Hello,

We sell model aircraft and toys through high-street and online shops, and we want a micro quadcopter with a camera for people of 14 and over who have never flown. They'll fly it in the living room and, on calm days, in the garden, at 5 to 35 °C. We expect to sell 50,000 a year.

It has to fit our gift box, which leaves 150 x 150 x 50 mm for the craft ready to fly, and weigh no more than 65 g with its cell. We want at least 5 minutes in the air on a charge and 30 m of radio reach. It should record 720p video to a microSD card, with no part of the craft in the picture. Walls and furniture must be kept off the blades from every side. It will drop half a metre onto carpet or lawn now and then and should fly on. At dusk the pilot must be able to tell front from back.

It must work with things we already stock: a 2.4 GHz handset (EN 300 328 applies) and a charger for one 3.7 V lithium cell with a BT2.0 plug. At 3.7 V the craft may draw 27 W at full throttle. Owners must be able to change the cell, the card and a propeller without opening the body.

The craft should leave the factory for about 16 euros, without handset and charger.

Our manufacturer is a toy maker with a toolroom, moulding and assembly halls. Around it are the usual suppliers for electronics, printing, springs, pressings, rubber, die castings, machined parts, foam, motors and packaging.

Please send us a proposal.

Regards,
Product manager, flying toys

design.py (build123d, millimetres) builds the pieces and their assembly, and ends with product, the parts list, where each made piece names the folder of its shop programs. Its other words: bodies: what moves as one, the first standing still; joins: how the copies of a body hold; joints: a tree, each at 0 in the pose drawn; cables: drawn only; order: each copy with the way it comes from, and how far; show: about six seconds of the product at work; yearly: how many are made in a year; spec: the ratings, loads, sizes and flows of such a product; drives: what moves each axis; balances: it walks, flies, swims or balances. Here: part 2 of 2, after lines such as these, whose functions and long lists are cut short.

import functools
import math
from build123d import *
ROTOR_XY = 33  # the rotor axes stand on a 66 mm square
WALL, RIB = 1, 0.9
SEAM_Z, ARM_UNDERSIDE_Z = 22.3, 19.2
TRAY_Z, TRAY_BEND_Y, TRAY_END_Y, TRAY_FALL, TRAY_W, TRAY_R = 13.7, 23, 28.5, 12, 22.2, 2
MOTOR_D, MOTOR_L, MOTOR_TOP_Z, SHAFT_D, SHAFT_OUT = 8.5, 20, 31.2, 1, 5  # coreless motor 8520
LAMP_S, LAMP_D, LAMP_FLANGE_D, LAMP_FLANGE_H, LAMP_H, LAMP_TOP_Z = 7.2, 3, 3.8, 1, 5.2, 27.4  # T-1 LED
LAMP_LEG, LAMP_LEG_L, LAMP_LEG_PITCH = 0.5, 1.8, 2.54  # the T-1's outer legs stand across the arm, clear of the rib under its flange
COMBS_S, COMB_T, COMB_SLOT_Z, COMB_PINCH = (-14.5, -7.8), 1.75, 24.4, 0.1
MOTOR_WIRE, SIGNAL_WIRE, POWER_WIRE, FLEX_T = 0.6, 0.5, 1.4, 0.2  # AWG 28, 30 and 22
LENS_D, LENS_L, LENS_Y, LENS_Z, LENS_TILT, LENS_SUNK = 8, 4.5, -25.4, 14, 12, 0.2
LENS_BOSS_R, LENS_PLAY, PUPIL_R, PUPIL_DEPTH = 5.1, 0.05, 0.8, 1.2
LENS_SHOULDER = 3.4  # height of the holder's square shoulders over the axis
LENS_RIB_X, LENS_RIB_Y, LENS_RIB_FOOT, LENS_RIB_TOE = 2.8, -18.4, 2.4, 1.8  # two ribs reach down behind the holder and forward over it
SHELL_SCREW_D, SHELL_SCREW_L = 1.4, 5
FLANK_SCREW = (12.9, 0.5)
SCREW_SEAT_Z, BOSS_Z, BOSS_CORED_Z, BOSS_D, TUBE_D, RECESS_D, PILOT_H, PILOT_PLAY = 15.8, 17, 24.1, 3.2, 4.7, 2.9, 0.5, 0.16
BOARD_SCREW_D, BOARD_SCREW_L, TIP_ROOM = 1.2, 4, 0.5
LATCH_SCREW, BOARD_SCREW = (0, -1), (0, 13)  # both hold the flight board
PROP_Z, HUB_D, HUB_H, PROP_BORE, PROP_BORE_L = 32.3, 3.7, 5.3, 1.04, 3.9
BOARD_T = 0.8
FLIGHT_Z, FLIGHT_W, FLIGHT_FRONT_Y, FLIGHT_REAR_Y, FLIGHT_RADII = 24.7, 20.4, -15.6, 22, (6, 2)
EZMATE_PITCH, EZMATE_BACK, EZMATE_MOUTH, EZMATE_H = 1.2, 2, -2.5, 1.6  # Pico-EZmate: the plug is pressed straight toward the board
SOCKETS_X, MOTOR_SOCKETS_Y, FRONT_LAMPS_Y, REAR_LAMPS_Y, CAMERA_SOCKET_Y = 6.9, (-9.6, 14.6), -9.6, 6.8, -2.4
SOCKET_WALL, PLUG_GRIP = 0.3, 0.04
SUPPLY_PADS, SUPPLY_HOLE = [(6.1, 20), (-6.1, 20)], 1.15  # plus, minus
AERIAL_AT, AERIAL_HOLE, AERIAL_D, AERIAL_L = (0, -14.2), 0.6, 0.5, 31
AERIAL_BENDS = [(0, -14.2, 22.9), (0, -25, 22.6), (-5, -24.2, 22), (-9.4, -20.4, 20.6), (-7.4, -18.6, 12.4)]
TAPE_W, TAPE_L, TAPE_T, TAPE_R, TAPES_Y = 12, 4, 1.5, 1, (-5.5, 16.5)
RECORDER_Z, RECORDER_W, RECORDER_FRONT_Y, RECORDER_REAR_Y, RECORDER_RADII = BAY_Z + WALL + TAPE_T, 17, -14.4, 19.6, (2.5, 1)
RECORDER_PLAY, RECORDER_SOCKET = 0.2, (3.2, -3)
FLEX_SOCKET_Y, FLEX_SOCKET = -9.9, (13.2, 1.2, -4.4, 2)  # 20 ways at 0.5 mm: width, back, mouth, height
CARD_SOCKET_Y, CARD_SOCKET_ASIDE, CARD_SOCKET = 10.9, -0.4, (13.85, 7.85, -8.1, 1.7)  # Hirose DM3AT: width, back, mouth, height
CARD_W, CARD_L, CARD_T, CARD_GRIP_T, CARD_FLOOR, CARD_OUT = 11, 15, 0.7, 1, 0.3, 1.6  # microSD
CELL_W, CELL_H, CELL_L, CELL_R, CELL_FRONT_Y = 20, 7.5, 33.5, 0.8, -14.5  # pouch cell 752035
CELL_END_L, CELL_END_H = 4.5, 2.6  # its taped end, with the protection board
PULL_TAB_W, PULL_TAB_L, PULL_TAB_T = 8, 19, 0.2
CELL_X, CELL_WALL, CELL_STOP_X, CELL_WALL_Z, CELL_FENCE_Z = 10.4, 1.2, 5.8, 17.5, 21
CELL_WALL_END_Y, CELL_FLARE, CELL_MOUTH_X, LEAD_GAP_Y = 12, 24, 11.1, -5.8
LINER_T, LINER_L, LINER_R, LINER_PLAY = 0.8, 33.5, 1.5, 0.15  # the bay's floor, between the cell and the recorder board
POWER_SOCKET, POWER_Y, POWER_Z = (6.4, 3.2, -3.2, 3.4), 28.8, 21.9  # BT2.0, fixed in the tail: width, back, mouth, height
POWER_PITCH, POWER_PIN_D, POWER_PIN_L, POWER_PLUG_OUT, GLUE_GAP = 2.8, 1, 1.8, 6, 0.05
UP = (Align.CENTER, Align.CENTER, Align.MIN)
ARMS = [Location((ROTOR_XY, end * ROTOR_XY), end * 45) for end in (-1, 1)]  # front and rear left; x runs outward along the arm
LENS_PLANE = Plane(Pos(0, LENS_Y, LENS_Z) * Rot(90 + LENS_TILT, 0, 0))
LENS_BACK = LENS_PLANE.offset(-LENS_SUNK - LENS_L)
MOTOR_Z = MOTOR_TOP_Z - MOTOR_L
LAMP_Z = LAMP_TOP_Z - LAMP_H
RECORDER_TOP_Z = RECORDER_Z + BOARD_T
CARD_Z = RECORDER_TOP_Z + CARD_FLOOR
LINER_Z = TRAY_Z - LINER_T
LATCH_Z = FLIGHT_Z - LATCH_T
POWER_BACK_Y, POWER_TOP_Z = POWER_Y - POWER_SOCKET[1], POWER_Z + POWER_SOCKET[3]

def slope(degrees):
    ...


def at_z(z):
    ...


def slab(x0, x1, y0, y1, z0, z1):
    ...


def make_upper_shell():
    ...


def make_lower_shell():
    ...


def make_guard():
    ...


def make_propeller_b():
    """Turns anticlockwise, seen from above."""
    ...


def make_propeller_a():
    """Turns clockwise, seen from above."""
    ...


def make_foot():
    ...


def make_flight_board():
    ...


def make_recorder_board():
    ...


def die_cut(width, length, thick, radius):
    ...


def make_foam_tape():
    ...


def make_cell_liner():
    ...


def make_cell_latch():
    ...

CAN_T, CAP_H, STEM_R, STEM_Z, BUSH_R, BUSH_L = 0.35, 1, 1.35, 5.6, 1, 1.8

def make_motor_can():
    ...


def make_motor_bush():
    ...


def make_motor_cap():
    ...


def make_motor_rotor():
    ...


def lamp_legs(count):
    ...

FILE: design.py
def make_lamp(legs):
    with BuildPart() as lamp:
        Cylinder(LAMP_D / 2, LAMP_H - LAMP_D / 2, align=UP)
        with Locations((0, 0, LAMP_H - LAMP_D / 2)):
            Sphere(LAMP_D / 2, arc_size1=0, align=UP)
        Cylinder(LAMP_FLANGE_D / 2, LAMP_FLANGE_H, align=UP)
        with Locations(*[(0, y, -LAMP_LEG_L) for y in lamp_legs(legs)]):
            Box(LAMP_LEG, LAMP_LEG, LAMP_LEG_L, align=UP)
    return lamp.part


def make_lens_module():
    """Its face lies at z = 0 and looks along +z."""
    with BuildPart() as module:
        with BuildSketch(Plane.XZ):  # barrel, with its bezel and the cone down to the pupil
            Polygon((0, -LENS_L), (LENS_D / 2, -LENS_L), (LENS_D / 2, -0.2), (LENS_D / 2 - 0.2, 0), (3.3, 0), (3.2, -0.3), (1.7, -0.3), (PUPIL_R, -0.8), (0, -0.8), align=None)
        revolve(axis=Axis.Z)
        with PolarLocations(3.2, 6):  # notches for the focusing key
            Box(0.7, 0.7, 0.6, mode=Mode.SUBTRACT)
        add(slab(-LENS_D / 2, LENS_D / 2, 0, LENS_SHOULDER, -LENS_L, LENS_SUNK - WALL))  # its shoulders bear on the inside of the nose
        with Locations((0, 0, -PUPIL_DEPTH)):
            Cylinder(PUPIL_R, PUPIL_DEPTH, align=UP, mode=Mode.SUBTRACT)
    return module.part


def make_lens_glass():
    with BuildPart() as glass:
        Cylinder(PUPIL_R, 0.5, align=UP)
        fillet(glass.edges().sort_by(Axis.Z)[-1], 0.3)
    return glass.part


def plug_nose(grip=0):
    """The keyed part of the battery plug that enters its socket."""
    width, _, mouth, height = POWER_SOCKET
    half = (width + grip) / 2 - SOCKET_WALL
    with BuildPart() as nose:
        add(slab(-half, half, mouth, 1, SOCKET_WALL, height - SOCKET_WALL))
        add(slab(-0.4, 0.4, mouth, 1, SOCKET_WALL, height))
    return nose.part


def make_power_socket():
    """Stands on z = 0, with its mouth toward -y and its solder pins behind."""
    width, back, mouth, height = POWER_SOCKET
    with BuildPart() as socket:
        add(slab(-width / 2, width / 2, mouth, back, 0, height))
        add(plug_nose(), mode=Mode.SUBTRACT)
        with BuildSketch(Plane.XZ.offset(-back)):
            with Locations(*[(side * POWER_PITCH / 2, height / 2) for side in (-1, 1)]):
                Circle(POWER_PIN_D / 2)
        extrude(amount=-POWER_PIN_L)
    return socket.part


def make_battery_plug():
    width, _, mouth, height = POWER_SOCKET
    with BuildPart() as plug:
        add(plug_nose(PLUG_GRIP))
        add(slab(-width / 2, width / 2, mouth - POWER_PLUG_OUT, mouth, 0, height))
    return plug.part


def ezmate_half(ways):
    return (EZMATE_PITCH * (ways - 1) + 3) / 2


def make_plug(ways, grip=PLUG_GRIP):
    """Drops into the open top of its socket; the neck keys it and lets the leads out."""
    half, neck = ezmate_half(ways) + grip / 2 - SOCKET_WALL, ways * EZMATE_PITCH / 2
    with BuildPart() as plug:
        add(slab(-half, half, EZMATE_MOUTH + 2 * SOCKET_WALL, EZMATE_BACK - 2 * SOCKET_WALL, SOCKET_WALL, EZMATE_H))
        add(slab(-neck, neck, EZMATE_MOUTH, 0, SOCKET_WALL, EZMATE_H))
    return plug.part


def make_socket(ways):
    """Stands on z = 0, with its mouth toward -y."""
    with BuildPart() as socket:
        add(slab(-ezmate_half(ways), ezmate_half(ways), EZMATE_MOUTH, EZMATE_BACK, 0, EZMATE_H))
        add(make_plug(ways, grip=0), mode=Mode.SUBTRACT)
    return socket.part


def make_flex_socket():
    width, back, mouth, height = FLEX_SOCKET
    with BuildPart() as socket:
        add(slab(-width / 2, width / 2, mouth, back, 0, height))
        add(slab(1.2 - width / 2, width / 2 - 1.2, mouth, mouth + 2, 0.5, 0.9), mode=Mode.SUBTRACT)
    return socket.part


def make_card_socket():
    width, back, mouth, height = CARD_SOCKET
    with BuildPart() as socket:
        add(slab(-width / 2, width / 2, mouth, back, 0, height))
        with Locations((CARD_SOCKET_ASIDE, mouth, CARD_FLOOR)):
            add(slab(-CARD_W / 2, CARD_W / 2, 0, CARD_L - CARD_OUT, 0, CARD_T - PLUG_GRIP / 2), mode=Mode.SUBTRACT)
    return socket.part


def make_card():
    half = CARD_W / 2
    with BuildPart() as card:
        with BuildSketch():
            Polygon((-half, 0), (-half, -CARD_L), (half - 1.3, -CARD_L), (half - 1.3, -9.9), (half, -8.6), (half, 0), align=None)
        extrude(amount=CARD_T)
        add(slab(-half, half, -1.5, 0, 0, CARD_GRIP_T))
    return card.part


def make_battery():
    with BuildPart() as battery:
        add(slab(-CELL_W / 2, CELL_W / 2, 0, CELL_L, 0, CELL_H))
        fillet(battery.edges(), CELL_R)
        add(slab(1 - CELL_W / 2, CELL_W / 2 - 1, CELL_L - CELL_R, CELL_L + CELL_END_L, 0, CELL_END_H))
    return battery.part


def make_battery_tab():
    """A strip of the cell's tape, stuck on its end."""
    return die_cut(PULL_TAB_W, PULL_TAB_L, PULL_TAB_T, TAPE_R)


def make_aerial():
    with BuildPart() as aerial:
        with BuildLine(mode=Mode.PRIVATE) as route:
            FilletPolyline((*AERIAL_AT, FLIGHT_Z + BOARD_T), *AERIAL_BENDS, radius=3 * AERIAL_D)
        with BuildSketch(at_z(FLIGHT_Z + BOARD_T)):
            with Locations(AERIAL_AT):
                Circle(AERIAL_D / 2)
        sweep(path=route.wire().trim(0, AERIAL_L / route.wire().length))
    return aerial.part


def make_screw(d, length):
    """Thread-forming pan head with a cross recess."""
    head, high = 1.9 * d, 0.83 * d
    with BuildPart() as screw:
        with BuildSketch(Plane.XZ) as half:
            Polygon((0, -length), (0.1 * d, -length), (d / 2, 0.8 * d - length), (d / 2, 0), (head / 2, 0), (head / 2, high), (0, high), align=None)
            fillet(half.vertices().group_by(Axis.Y)[-1].sort_by(Axis.X)[-1], 0.4 * d)
        revolve(axis=Axis.Z)
        with BuildSketch(at_z(high)):
            Rectangle(d, d / 4)
            Rectangle(d / 4, d)
        extrude(amount=-high / 2, mode=Mode.SUBTRACT)
    return screw.part


# ---------------------------------------------------------------- Places
# Rotors in the order front left, front right, rear right, rear left: side, end, and 1 if anticlockwise from above.
ROTORS = {"front left": (1, -1, -1), "front right": (-1, -1, 1), "rear right": (-1, 1, -1), "rear left": (1, 1, 1)}
HUBS = [Location((side * ROTOR_XY, end * ROTOR_XY), math.degrees(math.atan2(end, side))) for side, end, _ in ROTORS.values()]


def under_flight_board(x, y, facing):
    """A socket that hangs under the flight board; facing is where its mouth points, in degrees from +x."""
    return Pos(x, y, FLIGHT_Z) * Rot(0, 0, facing + 90) * Rot(0, 180, 0)


MOTOR_SOCKETS = [under_flight_board(side * SOCKETS_X, MOTOR_SOCKETS_Y[end > 0], 90 - 90 * side) for side, end, _ in ROTORS.values()]
REAR_LAMP_SOCKETS = [under_flight_board(side * SOCKETS_X, REAR_LAMPS_Y, 90 - 90 * side) for side in (-1, 1)]
FRONT_LAMP_SOCKET = under_flight_board(0, FRONT_LAMPS_Y, -90)
CAMERA_SOCKETS = [under_flight_board(SOCKETS_X, CAMERA_SOCKET_Y, 0), Pos(*RECORDER_SOCKET, RECORDER_TOP_Z) * Rot(0, 0, 90)]
FLEX_PLACE = Pos(0, FLEX_SOCKET_Y, RECORDER_TOP_Z)
CARD_PLACE = Pos(CARD_SOCKET_ASIDE, CARD_SOCKET_Y, RECORDER_TOP_Z) * Rot(0, 0, 180)
POWER_PLACE = Pos(0, POWER_Y, POWER_Z) * Rot(0, 0, 180)
LENS_PLACE = LENS_PLANE.offset(-LENS_SUNK).location
SHELL_SCREWS = [*[(side * FLANK_SCREW[0], FLANK_SCREW[1], SCREW_SEAT_Z) for side in (1, -1)], (*LATCH_SCREW, LATCH_Z)]

if __name__ == "__main__":
    can, bush, cap, rotor, foot = make_motor_can(), make_motor_bush(), make_motor_cap(), make_motor_rotor(), make_foot()
    propeller_a, propeller_b, white_lamp, twin_lamp, tape = make_propeller_a(), make_propeller_b(), make_lamp(2), make_lamp(3), make_foam_tape()
    (motor_socket, motor_plug), (socket_3, plug_3), (socket_4, plug_4), (socket_5, plug_5) = ((make_socket(ways), make_plug(ways)) for ways in (2, 3, 4, 5))
    shell_screw, board_screw = make_screw(SHELL_SCREW_D, SHELL_SCREW_L), make_screw(BOARD_SCREW_D, BOARD_SCREW_L)
    assembly = Compound(children=[
        Location() * make_upper_shell(),  # Upper shell-1
        Location() * make_lower_shell(),  # Lower shell-1
        Location() * make_guard(),  # Guard-1
        *[hub * foot for hub in HUBS],  # Foot
        HUBS[0] * Pos(0, 0, PROP_Z) * propeller_a,  # Front propeller A-1
        HUBS[1] * Pos(0, 0, PROP_Z) * propeller_b,  # Front propeller B-1
        HUBS[2] * Pos(0, 0, PROP_Z) * propeller_a,  # Rear propeller A-1
        HUBS[3] * Pos(0, 0, PROP_Z) * propeller_b,  # Rear propeller B-1
        *[hub * Pos(0, 0, MOTOR_Z) * can for hub in HUBS],  # Motor can
        *[hub * Pos(0, 0, MOTOR_Z + z) * bush for hub in HUBS for z in (STEM_Z, MOTOR_L - BUSH_L)],  # Motor bush
        *[hub * Pos(0, 0, MOTOR_Z) * cap for hub in HUBS],  # Motor cap
        *[hub * Pos(0, 0, MOTOR_Z) * rotor for hub in HUBS],  # Motor rotor
        *[hub * Pos(LAMP_S, 0, LAMP_Z) * white_lamp for hub in HUBS[:2]],  # Front lamp
        *[hub * Pos(LAMP_S, 0, LAMP_Z) * twin_lamp for hub in HUBS[2:]],  # Rear lamp
        Pos(0, 0, FLIGHT_Z) * make_flight_board(),  # Flight board-1
        Location() * make_aerial(),  # Aerial-1
        Location() * make_cell_latch(),  # Cell latch-1
        *[place * motor_socket for place in MOTOR_SOCKETS],  # Motor socket
        *[place * motor_plug for place in MOTOR_SOCKETS],  # Motor plug
        *[place * socket_3 for place in REAR_LAMP_SOCKETS],  # Three-way socket
        *[place * plug_3 for place in REAR_LAMP_SOCKETS],  # Three-way plug
        *[place * socket_4 for place in (FRONT_LAMP_SOCKET, CAMERA_SOCKETS[1])],  # Four-way socket
        *[place * plug_4 for place in (FRONT_LAMP_SOCKET, CAMERA_SOCKETS[1])],  # Four-way plug
        CAMERA_SOCKETS[0] * socket_5,  # Five-way socket-1
        CAMERA_SOCKETS[0] * plug_5,  # Five-way plug-1
        Pos(0, 0, RECORDER_Z) * make_recorder_board(),  # Recorder board-1
        *[Pos(0, y, RECORDER_Z - TAPE_T) * tape for y in TAPES_Y],  # Foam tape
        FLEX_PLACE * make_flex_socket(),  # Flex socket-1
        CARD_PLACE * make_card_socket(),  # Card socket-1
        Pos(0, CARD_SOCKET_Y - CARD_SOCKET[2] + CARD_OUT, CARD_Z) * make_card(),  # Memory card-1
        LENS_PLACE * make_lens_module(),  # Lens module-1
        LENS_PLACE * Pos(0, 0, -PUPIL_DEPTH) * make_lens_glass(),  # Lens glass-1
        Pos(0, CELL_FRONT_Y + LINER_PLAY + LINER_L / 2, LINER_Z) * make_cell_liner(),  # Cell liner-1
        Pos(0, CELL_FRONT_Y, TRAY_Z) * make_battery(),  # Battery-1
        Pos(0, CELL_FRONT_Y + CELL_L + PULL_TAB_L / 2, TRAY_Z + CELL_END_H) * make_battery_tab(),  # Battery tab-1
        POWER_PLACE * make_power_socket(),  # Power socket-1
        POWER_PLACE * make_battery_plug(),  # Battery plug-1
        *[Pos(at) * Rot(180, 0, 0) * shell_screw for at in SHELL_SCREWS],  # Shell screw
        Pos(*BOARD_SCREW, FLIGHT_Z) * Rot(180, 0, 0) * board_screw,  # Board screw-1
    ])

BLUE, WHITE = "#0f86d9 plastic", "#f2f3f5 plastic"
MOTOR = "coreless brushed motor 8520, 3.7 V 1.6 A, 39000 rpm"  # two of each hand, which differ in their brushes and leads; drawn alike
CAMERA = "camera module OV3660, 1280 x 720 JPEG, 8 mm lens, on a flat cable"
CELL = "LiPo battery 752035, 3.7 V 380 mAh 25C, with protection board and pull tab"
PIECES = {
    "Upper shell": {"folder": "upper_shell", "material": "ABS", "finish": WHITE},
    "Lower shell": {"folder": "lower_shell", "material": "ABS", "finish": WHITE},
    "Guard": {"folder": "guard", "material": "PP", "finish": BLUE},
    "Foot": {"folder": "foot", "material": "rubber NR", "finish": "black rubber"},
    "Front propeller A": {"folder": "propeller_a", "material": "PP", "finish": BLUE},
    "Front propeller B": {"folder": "propeller_b", "material": "PP", "finish": BLUE},
    "Rear propeller A": {"folder": "propeller_a", "material": "PP", "finish": WHITE},
    "Rear propeller B": {"folder": "propeller_b", "material": "PP", "finish": WHITE},
    "Flight board": {"folder": "flight_board", "material": "FR4", "finish": "green plastic"},
    "Recorder board": {"folder": "recorder_board", "material": "FR4", "finish": "green plastic"},
    "Cell latch": {"folder": "cell_latch", "material": "acetal (POM)", "finish": "black plastic", "flexible": True},
    "Foam tape": {"folder": "foam_tape", "material": "foam", "finish": "dark grey foam"},
    "Cell liner": {"folder": "cell_liner", "material": "PC", "finish": "black plastic"},
    "Motor can": {"bought": MOTOR, "material": "steel", "finish": "nickel", "grams": 3.9},
    "Motor bush": {"bought": MOTOR, "material": "sintered bronze", "finish": "bronze", "grams": 0.03},
    "Motor cap": {"bought": MOTOR, "material": "PA6", "finish": "black plastic", "grams": 0.25},
    "Motor rotor": {"bought": MOTOR, "material": "steel", "finish": "copper", "grams": 0.8},
    "Front lamp": {"bought": "LED 3 mm white 20 mA, with leads", "finish": "clear", "material": "epoxy", "grams": 0.15},
    "Rear lamp": {"bought": "LED 3 mm red and blue 20 mA, common anode, with leads", "finish": "clear", "material": "epoxy", "grams": 0.17},
    "Aerial": {"bought": "antenna wire 2.4 GHz, 31 mm", "finish": "white plastic", "material": "copper", "grams": 0.03},
    "Motor socket": {"bought": "connector Molex Pico-EZmate 78171-0002, 2 poles, 2.5 A", "finish": "white plastic", "material": "PA6", "grams": 0.04},
    "Motor plug": {"bought": "plug Molex Pico-EZmate 78172-0002, 2 poles, 2.5 A", "finish": "white plastic", "material": "PA6", "grams": 0.03},
    "Three-way socket": {"bought": "connector Molex Pico-EZmate 78171-0003, 3 poles, 2 A", "finish": "white plastic", "material": "PA6", "grams": 0.05},
    "Three-way plug": {"bought": "plug Molex Pico-EZmate 78172-0003, 3 poles, 2 A", "finish": "white plastic", "material": "PA6", "grams": 0.04},
    "Four-way socket": {"bought": "connector Molex Pico-EZmate 78171-0004, 4 poles, 2 A", "finish": "white plastic", "material": "PA6", "grams": 0.06},
    "Four-way plug": {"bought": "plug Molex Pico-EZmate 78172-0004, 4 poles, 2 A", "finish": "white plastic", "material": "PA6", "grams": 0.05},
    "Five-way socket": {"bought": "connector Molex Pico-EZmate 78171-0005, 5 poles, 2 A", "finish": "white plastic", "material": "PA6", "grams": 0.07},
    "Five-way plug": {"bought": "plug Molex Pico-EZmate 78172-0005, 5 poles, 2 A", "finish": "white plastic", "material": "PA6", "grams": 0.06},
    "Flex socket": {"bought": "FPC connector FH12-20S-0.5SH", "finish": "#d8c9a0 plastic", "material": "PA6", "grams": 0.25},
    "Card socket": {"bought": "microSD connector Hirose DM3AT, push-push", "finish": "stainless steel", "material": "stainless steel 304", "grams": 0.6},
    "Memory card": {"bought": "microSD card", "finish": "black plastic", "material": "epoxy", "grams": 0.25},
    "Lens module": {"bought": CAMERA, "finish": "black plastic", "material": "PC", "grams": 0.5},
    "Lens glass": {"bought": CAMERA, "finish": "#6a1f2c plastic", "material": "glass", "grams": 0.01},
    "Battery": {"bought": CELL, "finish": "#17406f plastic", "material": "aluminium", "grams": 10.5},
    "Battery tab": {"bought": CELL, "finish": "#17406f plastic", "material": "PET", "grams": 0.03, "flexible": True},
    "Power socket": {"bought": "connector BT2.0 male, 2 poles, 9 A, on leads", "finish": "white plastic", "material": "PA6", "grams": 0.5},
    "Battery plug": {"bought": "plug BT2.0 female, 2 poles, 9 A", "finish": "white plastic", "material": "PA6", "grams": 0.2},
    "Shell screw": {"bought": f"TAPPING {SHELL_SCREW_D}x{SHELL_SCREW_L}"},
    "Board screw": {"bought": f"TAPPING {BOARD_SCREW_D}x{BOARD_SCREW_L}"},
}


PLUG_X, PLUG_Z = SOCKETS_X - EZMATE_MOUTH, FLIGHT_Z - EZMATE_H / 2


def wire(d, colour, corners):
    """A lead along corners, each rounded to a little over three diameters."""
    corners = [Vector(corner) for corner in corners]
    ways = [(b - a).normalized() for a, b in zip(corners, corners[1:])]
    through = [(corners[0], ways[0])]
    for corner, before, after in zip(corners[1:], ways, ways[1:]):
        reach = max(3.1 * d, 0.8) * slope(before.get_angle(after) / 2)
        through += [(corner - before * reach, before), (corner + after * reach, after)]
    through.append((corners[-1], ways[-1]))
    return {"d": d, "finish": f"{colour} plastic", "through": [["frame", [round(v, 2) for v in at], [round(v, 3) for v in way]] for at, way in through]}


def in_arm(side, end, corners):
    """Corners given along and across an arm."""
    spots = [(ARMS[end > 0] * Pos(*corner)).position for corner in corners]
    return [(side * spot.X, spot.Y, spot.Z) for spot in spots]


def pole(k, ways):
    return (k - (ways - 1) / 2) * EZMATE_PITCH


def motor_leads(side, end, hand):
    """Down from the end cap, up the pod's inner side, through both combs and on to the plug."""
    z = COMB_SLOT_Z - MOTOR_WIRE / 2
    for k, colour in enumerate((("red", "blue") if hand < 0 else ("white", "black"))[::-side]):
        pod_t, arm_t, pole_y = 0.7 * k - 0.35, COMB_T + (k - 0.5) * MOTOR_WIRE, MOTOR_SOCKETS_Y[end > 0] + pole(k, 2)
        route = [(-0.7, pod_t, MOTOR_Z), (-0.7, pod_t, MOTOR_Z - 2.2), (-4.7, pod_t, MOTOR_Z - 2.2), (-4.7, pod_t, 16), (-5.1, arm_t, z), (-20, arm_t, z)]
        yield wire(MOTOR_WIRE, colour, [*in_arm(side, end, route), (side * (PLUG_X + 1.8), pole_y, PLUG_Z), (side * PLUG_X, pole_y, PLUG_Z)])


def lamp_leads(side, end):
    """From the lamp's legs round the motor, inside the upper shell's rim, through both combs and on to the plug. A third lead lies deepest in the slots, behind the pair."""
    colours, out = ("red", "black") if end < 0 else ("red", "white", "blue")[::side], -EZMATE_MOUTH
    stack = [(0.5, 0.5, 0), (-0.5, 0.5, 1)] if end < 0 else [(0.5, 1.4, 1), (0, 0.5, 0), (-0.5, 1.4, 2)]  # in the slot: aside and down; round the motor: down
    for k, (colour, leg, (aside, down, tier)) in enumerate(zip(colours, lamp_legs(len(colours)), stack)):
        leg_z, round_z, arm_t, z = LAMP_Z - 0.6, SEAM_Z + 1 - tier * SIGNAL_WIRE, aside * SIGNAL_WIRE - COMB_T, COMB_SLOT_Z - down * SIGNAL_WIRE
        route = [(LAMP_S, leg, leg_z), (LAMP_S - 2.4, 0.6 * leg - 2.3, leg_z), (1.9, -4.65, round_z), (-1.9, -4.65, round_z), (-5.8, arm_t, z), (-24, arm_t, z)]
        if end < 0:
            pole_x = side * pole(3 - k, 4)
            last = [(pole_x, FRONT_LAMPS_Y - out - 1.5 - 0.6 * k, PLUG_Z), (pole_x, FRONT_LAMPS_Y - out, PLUG_Z)]
        else:
            pole_y = REAR_LAMPS_Y - pole(k, 3)
            last = [(side * (PLUG_X + 2.2), pole_y, PLUG_Z), (side * PLUG_X, pole_y, PLUG_Z)]
        yield wire(SIGNAL_WIRE, colour, in_arm(side, end, route) + last)


def camera_leads():
    """From the flight board forward outside the bay's wall, round a loop in the nose that lets the shells lie apart, and back down to the recorder board."""
    low, plug_x = RECORDER_TOP_Z + EZMATE_H / 2, RECORDER_SOCKET[0] - EZMATE_MOUTH
    for k, colour in enumerate(("red", "black", "yellow", "white")):
        aside, up = 0.55 * (k % 2), 0.55 * (k < 2)
        x, y, gap_y = CELL_X + CELL_WALL + 0.3 + aside, CELL_FRONT_Y - 2.7 - aside, LEAD_GAP_Y + 0.9 + 0.6 * k
        high, under, from_y, to_y = CELL_FENCE_Z + 0.9 + up, CELL_WALL_Z + 1.1 - up, CAMERA_SOCKET_Y + pole(k, 5), RECORDER_SOCKET[1] + pole(k, 4)
        loop = [(x, -7.5, high), (x, y, high), (5.4 - up, y, high), (5.4 - up, y, 14 - up), (8.6 + up, y, 14 - up), (x - 0.5, y, under), (x, CELL_FRONT_Y + 1, under)]
        yield wire(SIGNAL_WIRE, colour, [(PLUG_X, from_y, PLUG_Z), (11.1, from_y, PLUG_Z), *loop, (x, gap_y, under), (10.9, gap_y, low), (plug_x + 2.6, gap_y, low), (plug_x + 1, to_y, low), (plug_x, to_y, low)])


def flat_cable():
    """The lens module's cable stands in a loop behind the ribs, so that it can be locked in its socket before either goes in."""
    start, mouth_y, mouth_z, loop_z = LENS_BACK.from_local_coords((0, -3.3, 0)), FLEX_SOCKET_Y + FLEX_SOCKET[2], RECORDER_TOP_Z + 0.7, 19
    rise_y, fall_y = LENS_RIB_Y + 0.4, mouth_y - 2
    return wire(FLEX_T, "orange", [start, (0, rise_y, start.Z), (0, rise_y, loop_z), (0, fall_y, loop_z), (0, fall_y, mouth_z), (0, mouth_y + 2, mouth_z)])


def power_leads():
    """The board's two short leads to the pins of the power socket, and the cell's leads, which loop out of the stern and up to the plug."""
    z, pin_y, plug_y = POWER_Z + POWER_SOCKET[3] / 2, POWER_BACK_Y - POWER_PIN_L / 2 - 0.2, POWER_Y - POWER_SOCKET[2] + POWER_PLUG_OUT
    board_z, lead_x, low = FLIGHT_Z - POWER_WIRE / 2, PULL_TAB_W / 2 + 1.4, TRAY_Z + 0.6
    for side, colour, (x, y), start_z, dip_y in zip((1, -1), ("red", "black"), SUPPLY_PADS, (19, 20.2), (32, 28.6)):
        pole_x = side * POWER_PITCH / 2
        yield wire(POWER_WIRE, colour, [(x, y, board_z), (x, pin_y, board_z), (pole_x, pin_y, z)])
        yield wire(POWER_WIRE, colour, [(side * lead_x, CELL_FRONT_Y + CELL_L, start_z), (side * lead_x, dip_y, low), (side * lead_x, plug_y + 5, low), (pole_x, plug_y + 5, z), (pole_x, plug_y, z)])


def copies(name, count):
    return [f"{name}-{k + 1}" for k in range(count)]


PROPELLERS = ["Front propeller A-1", "Front propeller B-1", "Rear propeller A-1", "Rear propeller B-1"]
CANS, SHAFTS, FEET = copies("Motor can", 4), copies("Motor rotor", 4), copies("Foot", 4)
MOTORS = [[CANS[k], f"Motor bush-{2 * k + 1}", f"Motor bush-{2 * k + 2}", f"Motor cap-{k + 1}", SHAFTS[k]] for k in range(4)]
LAMPS = copies("Front lamp", 2) + copies("Rear lamp", 2)
FLIGHT_SOCKETS = copies("Motor socket", 4) + copies("Three-way socket", 2) + ["Four-way socket-1", "Five-way socket-1"]
FLIGHT_PLUGS = copies("Motor plug", 4) + copies("Three-way plug", 2) + ["Four-way plug-1", "Five-way plug-1"]
RECORDER_SOCKETS = ["Flex socket-1", "Card socket-1", "Four-way socket-2"]
ABOVE, BELOW, ASTERN = [0, 0, 1], [0, 0, -1], [0, 1, 0]


def throttle(seconds, *turns):
    return {"move": {name: 360 * hand * n for (name, (_, _, hand)), n in zip(ROTORS.items(), turns)}, "seconds": seconds, "steady": True}


product = {
    "name": "Micro quadcopter with camera",
    "yearly": 50000,
    "pieces": PIECES,
    "bodies": {"frame": ["Lower shell-1", "Upper shell-1"], **{f"{name} rotor": [SHAFTS[k], PROPELLERS[k]] for k, name in enumerate(ROTORS)}},

    "joins": [
        ["Upper shell-1", "Lower shell-1", "snap"],
        ["Guard-1", "Upper shell-1", "press"],
        *[[copy, "Upper shell-1", "press"] for copy in CANS + LAMPS],
        *[[foot, "Lower shell-1", "snap"] for foot in FEET],
        *[[propeller, shaft, "press"] for propeller, shaft in zip(PROPELLERS, SHAFTS)],
        *[[copy, "Flight board-1", "solder"] for copy in FLIGHT_SOCKETS + ["Aerial-1"]],
        *[[copy, "Recorder board-1", "solder"] for copy in RECORDER_SOCKETS],
        # Plugs hold by their contact springs and locking nibs, and the card by its socket's latch
        *[[plug, socket, "press"] for plug, socket in zip(FLIGHT_PLUGS, FLIGHT_SOCKETS)],
        ["Four-way plug-2", "Four-way socket-2", "press"],
        ["Memory card-1", "Card socket-1", "press"],
        ["Battery plug-1", "Power socket-1", "press"],
        ["Lens module-1", "Lower shell-1", "glue"],  # a dab in the cradle takes up the play
        ["Power socket-1", "Upper shell-1", "glue"],
        ["Battery tab-1", "Battery-1", "glue"],
        ["Cell liner-1", "Lower shell-1", "glue"],  # the tape is self-adhesive, and the liner along its two long edges
        *[[tape, copy, "glue"] for tape in copies("Foam tape", 2) for copy in ("Lower shell-1", "Recorder board-1")],
    ],
    "joints": [{"name": name, "type": "hinge", "on": "frame", "moves": f"{name} rotor", "at": [side * ROTOR_XY, end * ROTOR_XY, MOTOR_TOP_Z], "axis": ABOVE}
               for name, (side, end, _) in ROTORS.items()],
    # Direct drive. A rotor hovers at 21000 rpm with 0.7 mN m; full throttle is 30000 rpm, 1.3 mN m and 27 g, twice its share of the weight.
    "drives": [{"joint": name, "by": [CANS[k], SHAFTS[k]], "rated": 0.0011, "peak": 0.005, "speed": 183000, "brake": False} for k, name in enumerate(ROTORS)],
    "balances": True,
    # Rails: VBAT, 3.7 V from the cell through the 9 A plug, 7.3 A at full throttle (the cell gives 9.5 A).
    #        3.0 V, 40 mA, from U4 on the flight board: controller U1, inertial sensor U2, radio U3 with its aerial.
    #        3.3 V, 210 mA and 310 mA in bursts, from U3 (500 mA) on the recorder board: processor U1 and card.
    #        2.8 V, 35 mA, and 1.5 V, 60 mA, from U4 and U5 (150 mA each) there: lens module.
    # Motors: 1.7 A each at full throttle from VBAT, switched by Q1 to Q4 with diodes D1 to D4; two leads each to J1 to J4, plus on pin 1. No brakes or encoders.
    #         The controller reads each motor's back EMF in a pause of its pulses (R17 to R24), which gives its speed and current at any throttle.
    #         It holds a motor to its plug's 2.5 A and all four to 8 A; the rotors start in turn, and only then does the peak of 5.5 A flow, for 0.1 s at most.
    # Lamps: from VBAT, switched by Q5 (white), Q6 (red) and Q7 (blue); the front pair to J7, the rear ones to J5 and J6, red on pin 1.
    # Camera: VBAT (0.4 A at most), ground; a flat cable from there to the lens module.
    #         J8 has five ways, the first one empty, so that the camera's and the front lamps' plugs can't change places.
    # Stop: the controller drops all four gates when the radio link is lost, when a driven rotor shows no back EMF for 0.1 s, or when the cell is flat (R5, R6).
    #       There is no switch or fuse: the battery plug cuts everything, and the cell's protection board opens on a short.
    "cables": [
        *[lead for side, end, hand in ROTORS.values() for lead in (*motor_leads(side, end, hand), *lamp_leads(side, end))],
        *camera_leads(),
        flat_cable(),
        *power_leads(),
    ],
    "order": [
        {"group": "flight board", "steps": [
            {"put": ["Flight board-1"]},
            {"put": FLIGHT_SOCKETS, "from": BELOW, "travel": 10},
            {"put": ["Aerial-1"], "from": BELOW, "travel": 10}]},
        # The upper shell lies on its back in a fixture until the craft is closed. Each lead is pressed into its combs, then plugged.
        {"group": "top", "steps": [
            {"put": ["Upper shell-1"]},
            *[{"put": motor, "from": BELOW, "travel": 25} for motor in MOTORS],
            {"put": LAMPS, "from": BELOW, "travel": 15},
            {"put": ["@flight board"], "from": BELOW, "travel": 20},
            {"put": ["Power socket-1"], "from": BELOW, "travel": 15},
            {"put": ["Board screw-1"], "from": BELOW, "travel": 15},
            {"put": ["Cell latch-1"], "from": BELOW, "travel": 15},
            {"put": ["Shell screw-3"], "from": BELOW, "travel": 15},
            {"put": FLIGHT_PLUGS[:-1], "from": BELOW, "travel": 15}]},
        {"group": "recorder", "steps": [
            {"put": ["Recorder board-1"]},
            {"put": RECORDER_SOCKETS, "from": ABOVE, "travel": 10},
            {"put": ["Four-way plug-2"], "from": ABOVE, "travel": 10},
            {"put": copies("Foam tape", 2), "from": BELOW, "travel": 10}]},
        # The flat cable is locked in its socket on the bench; one gripper holds the lens module while the other sets the recorder down.
        {"group": "bottom", "steps": [
            {"put": ["Lower shell-1"]},
            {"put": ["@recorder"], "from": ABOVE, "travel": 15},
            {"put": ["Lens module-1", "Lens glass-1"], "path": [[round(-0.9 * v, 2) for v in LENS_PLANE.z_dir], [0, 0, 13]]},
            {"put": ["Cell liner-1"], "from": ABOVE, "travel": 15}]},
        # The camera lead's free plug goes in last, with the bottom held beside the top.
        {"put": ["@top"]},
        {"put": FLIGHT_PLUGS[-1:], "from": BELOW, "travel": 15},
        {"put": ["@bottom"], "from": BELOW, "travel": 25},
        {"put": copies("Shell screw", 2), "from": BELOW, "travel": 20},
        {"put": FEET, "from": BELOW, "travel": 10},
        {"put": ["Guard-1"], "from": ABOVE, "travel": 15},
        {"put": PROPELLERS, "from": ABOVE, "travel": 15},
        {"put": ["Memory card-1"], "from": ASTERN, "travel": 30},
        {"put": ["Battery-1", "Battery tab-1"], "from": ASTERN, "travel": 55},
        {"put": ["Battery plug-1"], "from": ASTERN, "travel": 20},
    ],
    "show": [{"light": True, "seconds": 0.5}, throttle(1, 1, 1, 1, 1), throttle(1.5, 5, 5, 5, 5), throttle(1, 7, 7, 9, 9), throttle(1, 11, 9, 11, 13), throttle(1, 15, 11, 15, 15)],
    "spec": {"grams": 54, "size": [131, 131, 41], "volts": 3.7, "watts": 27},
}
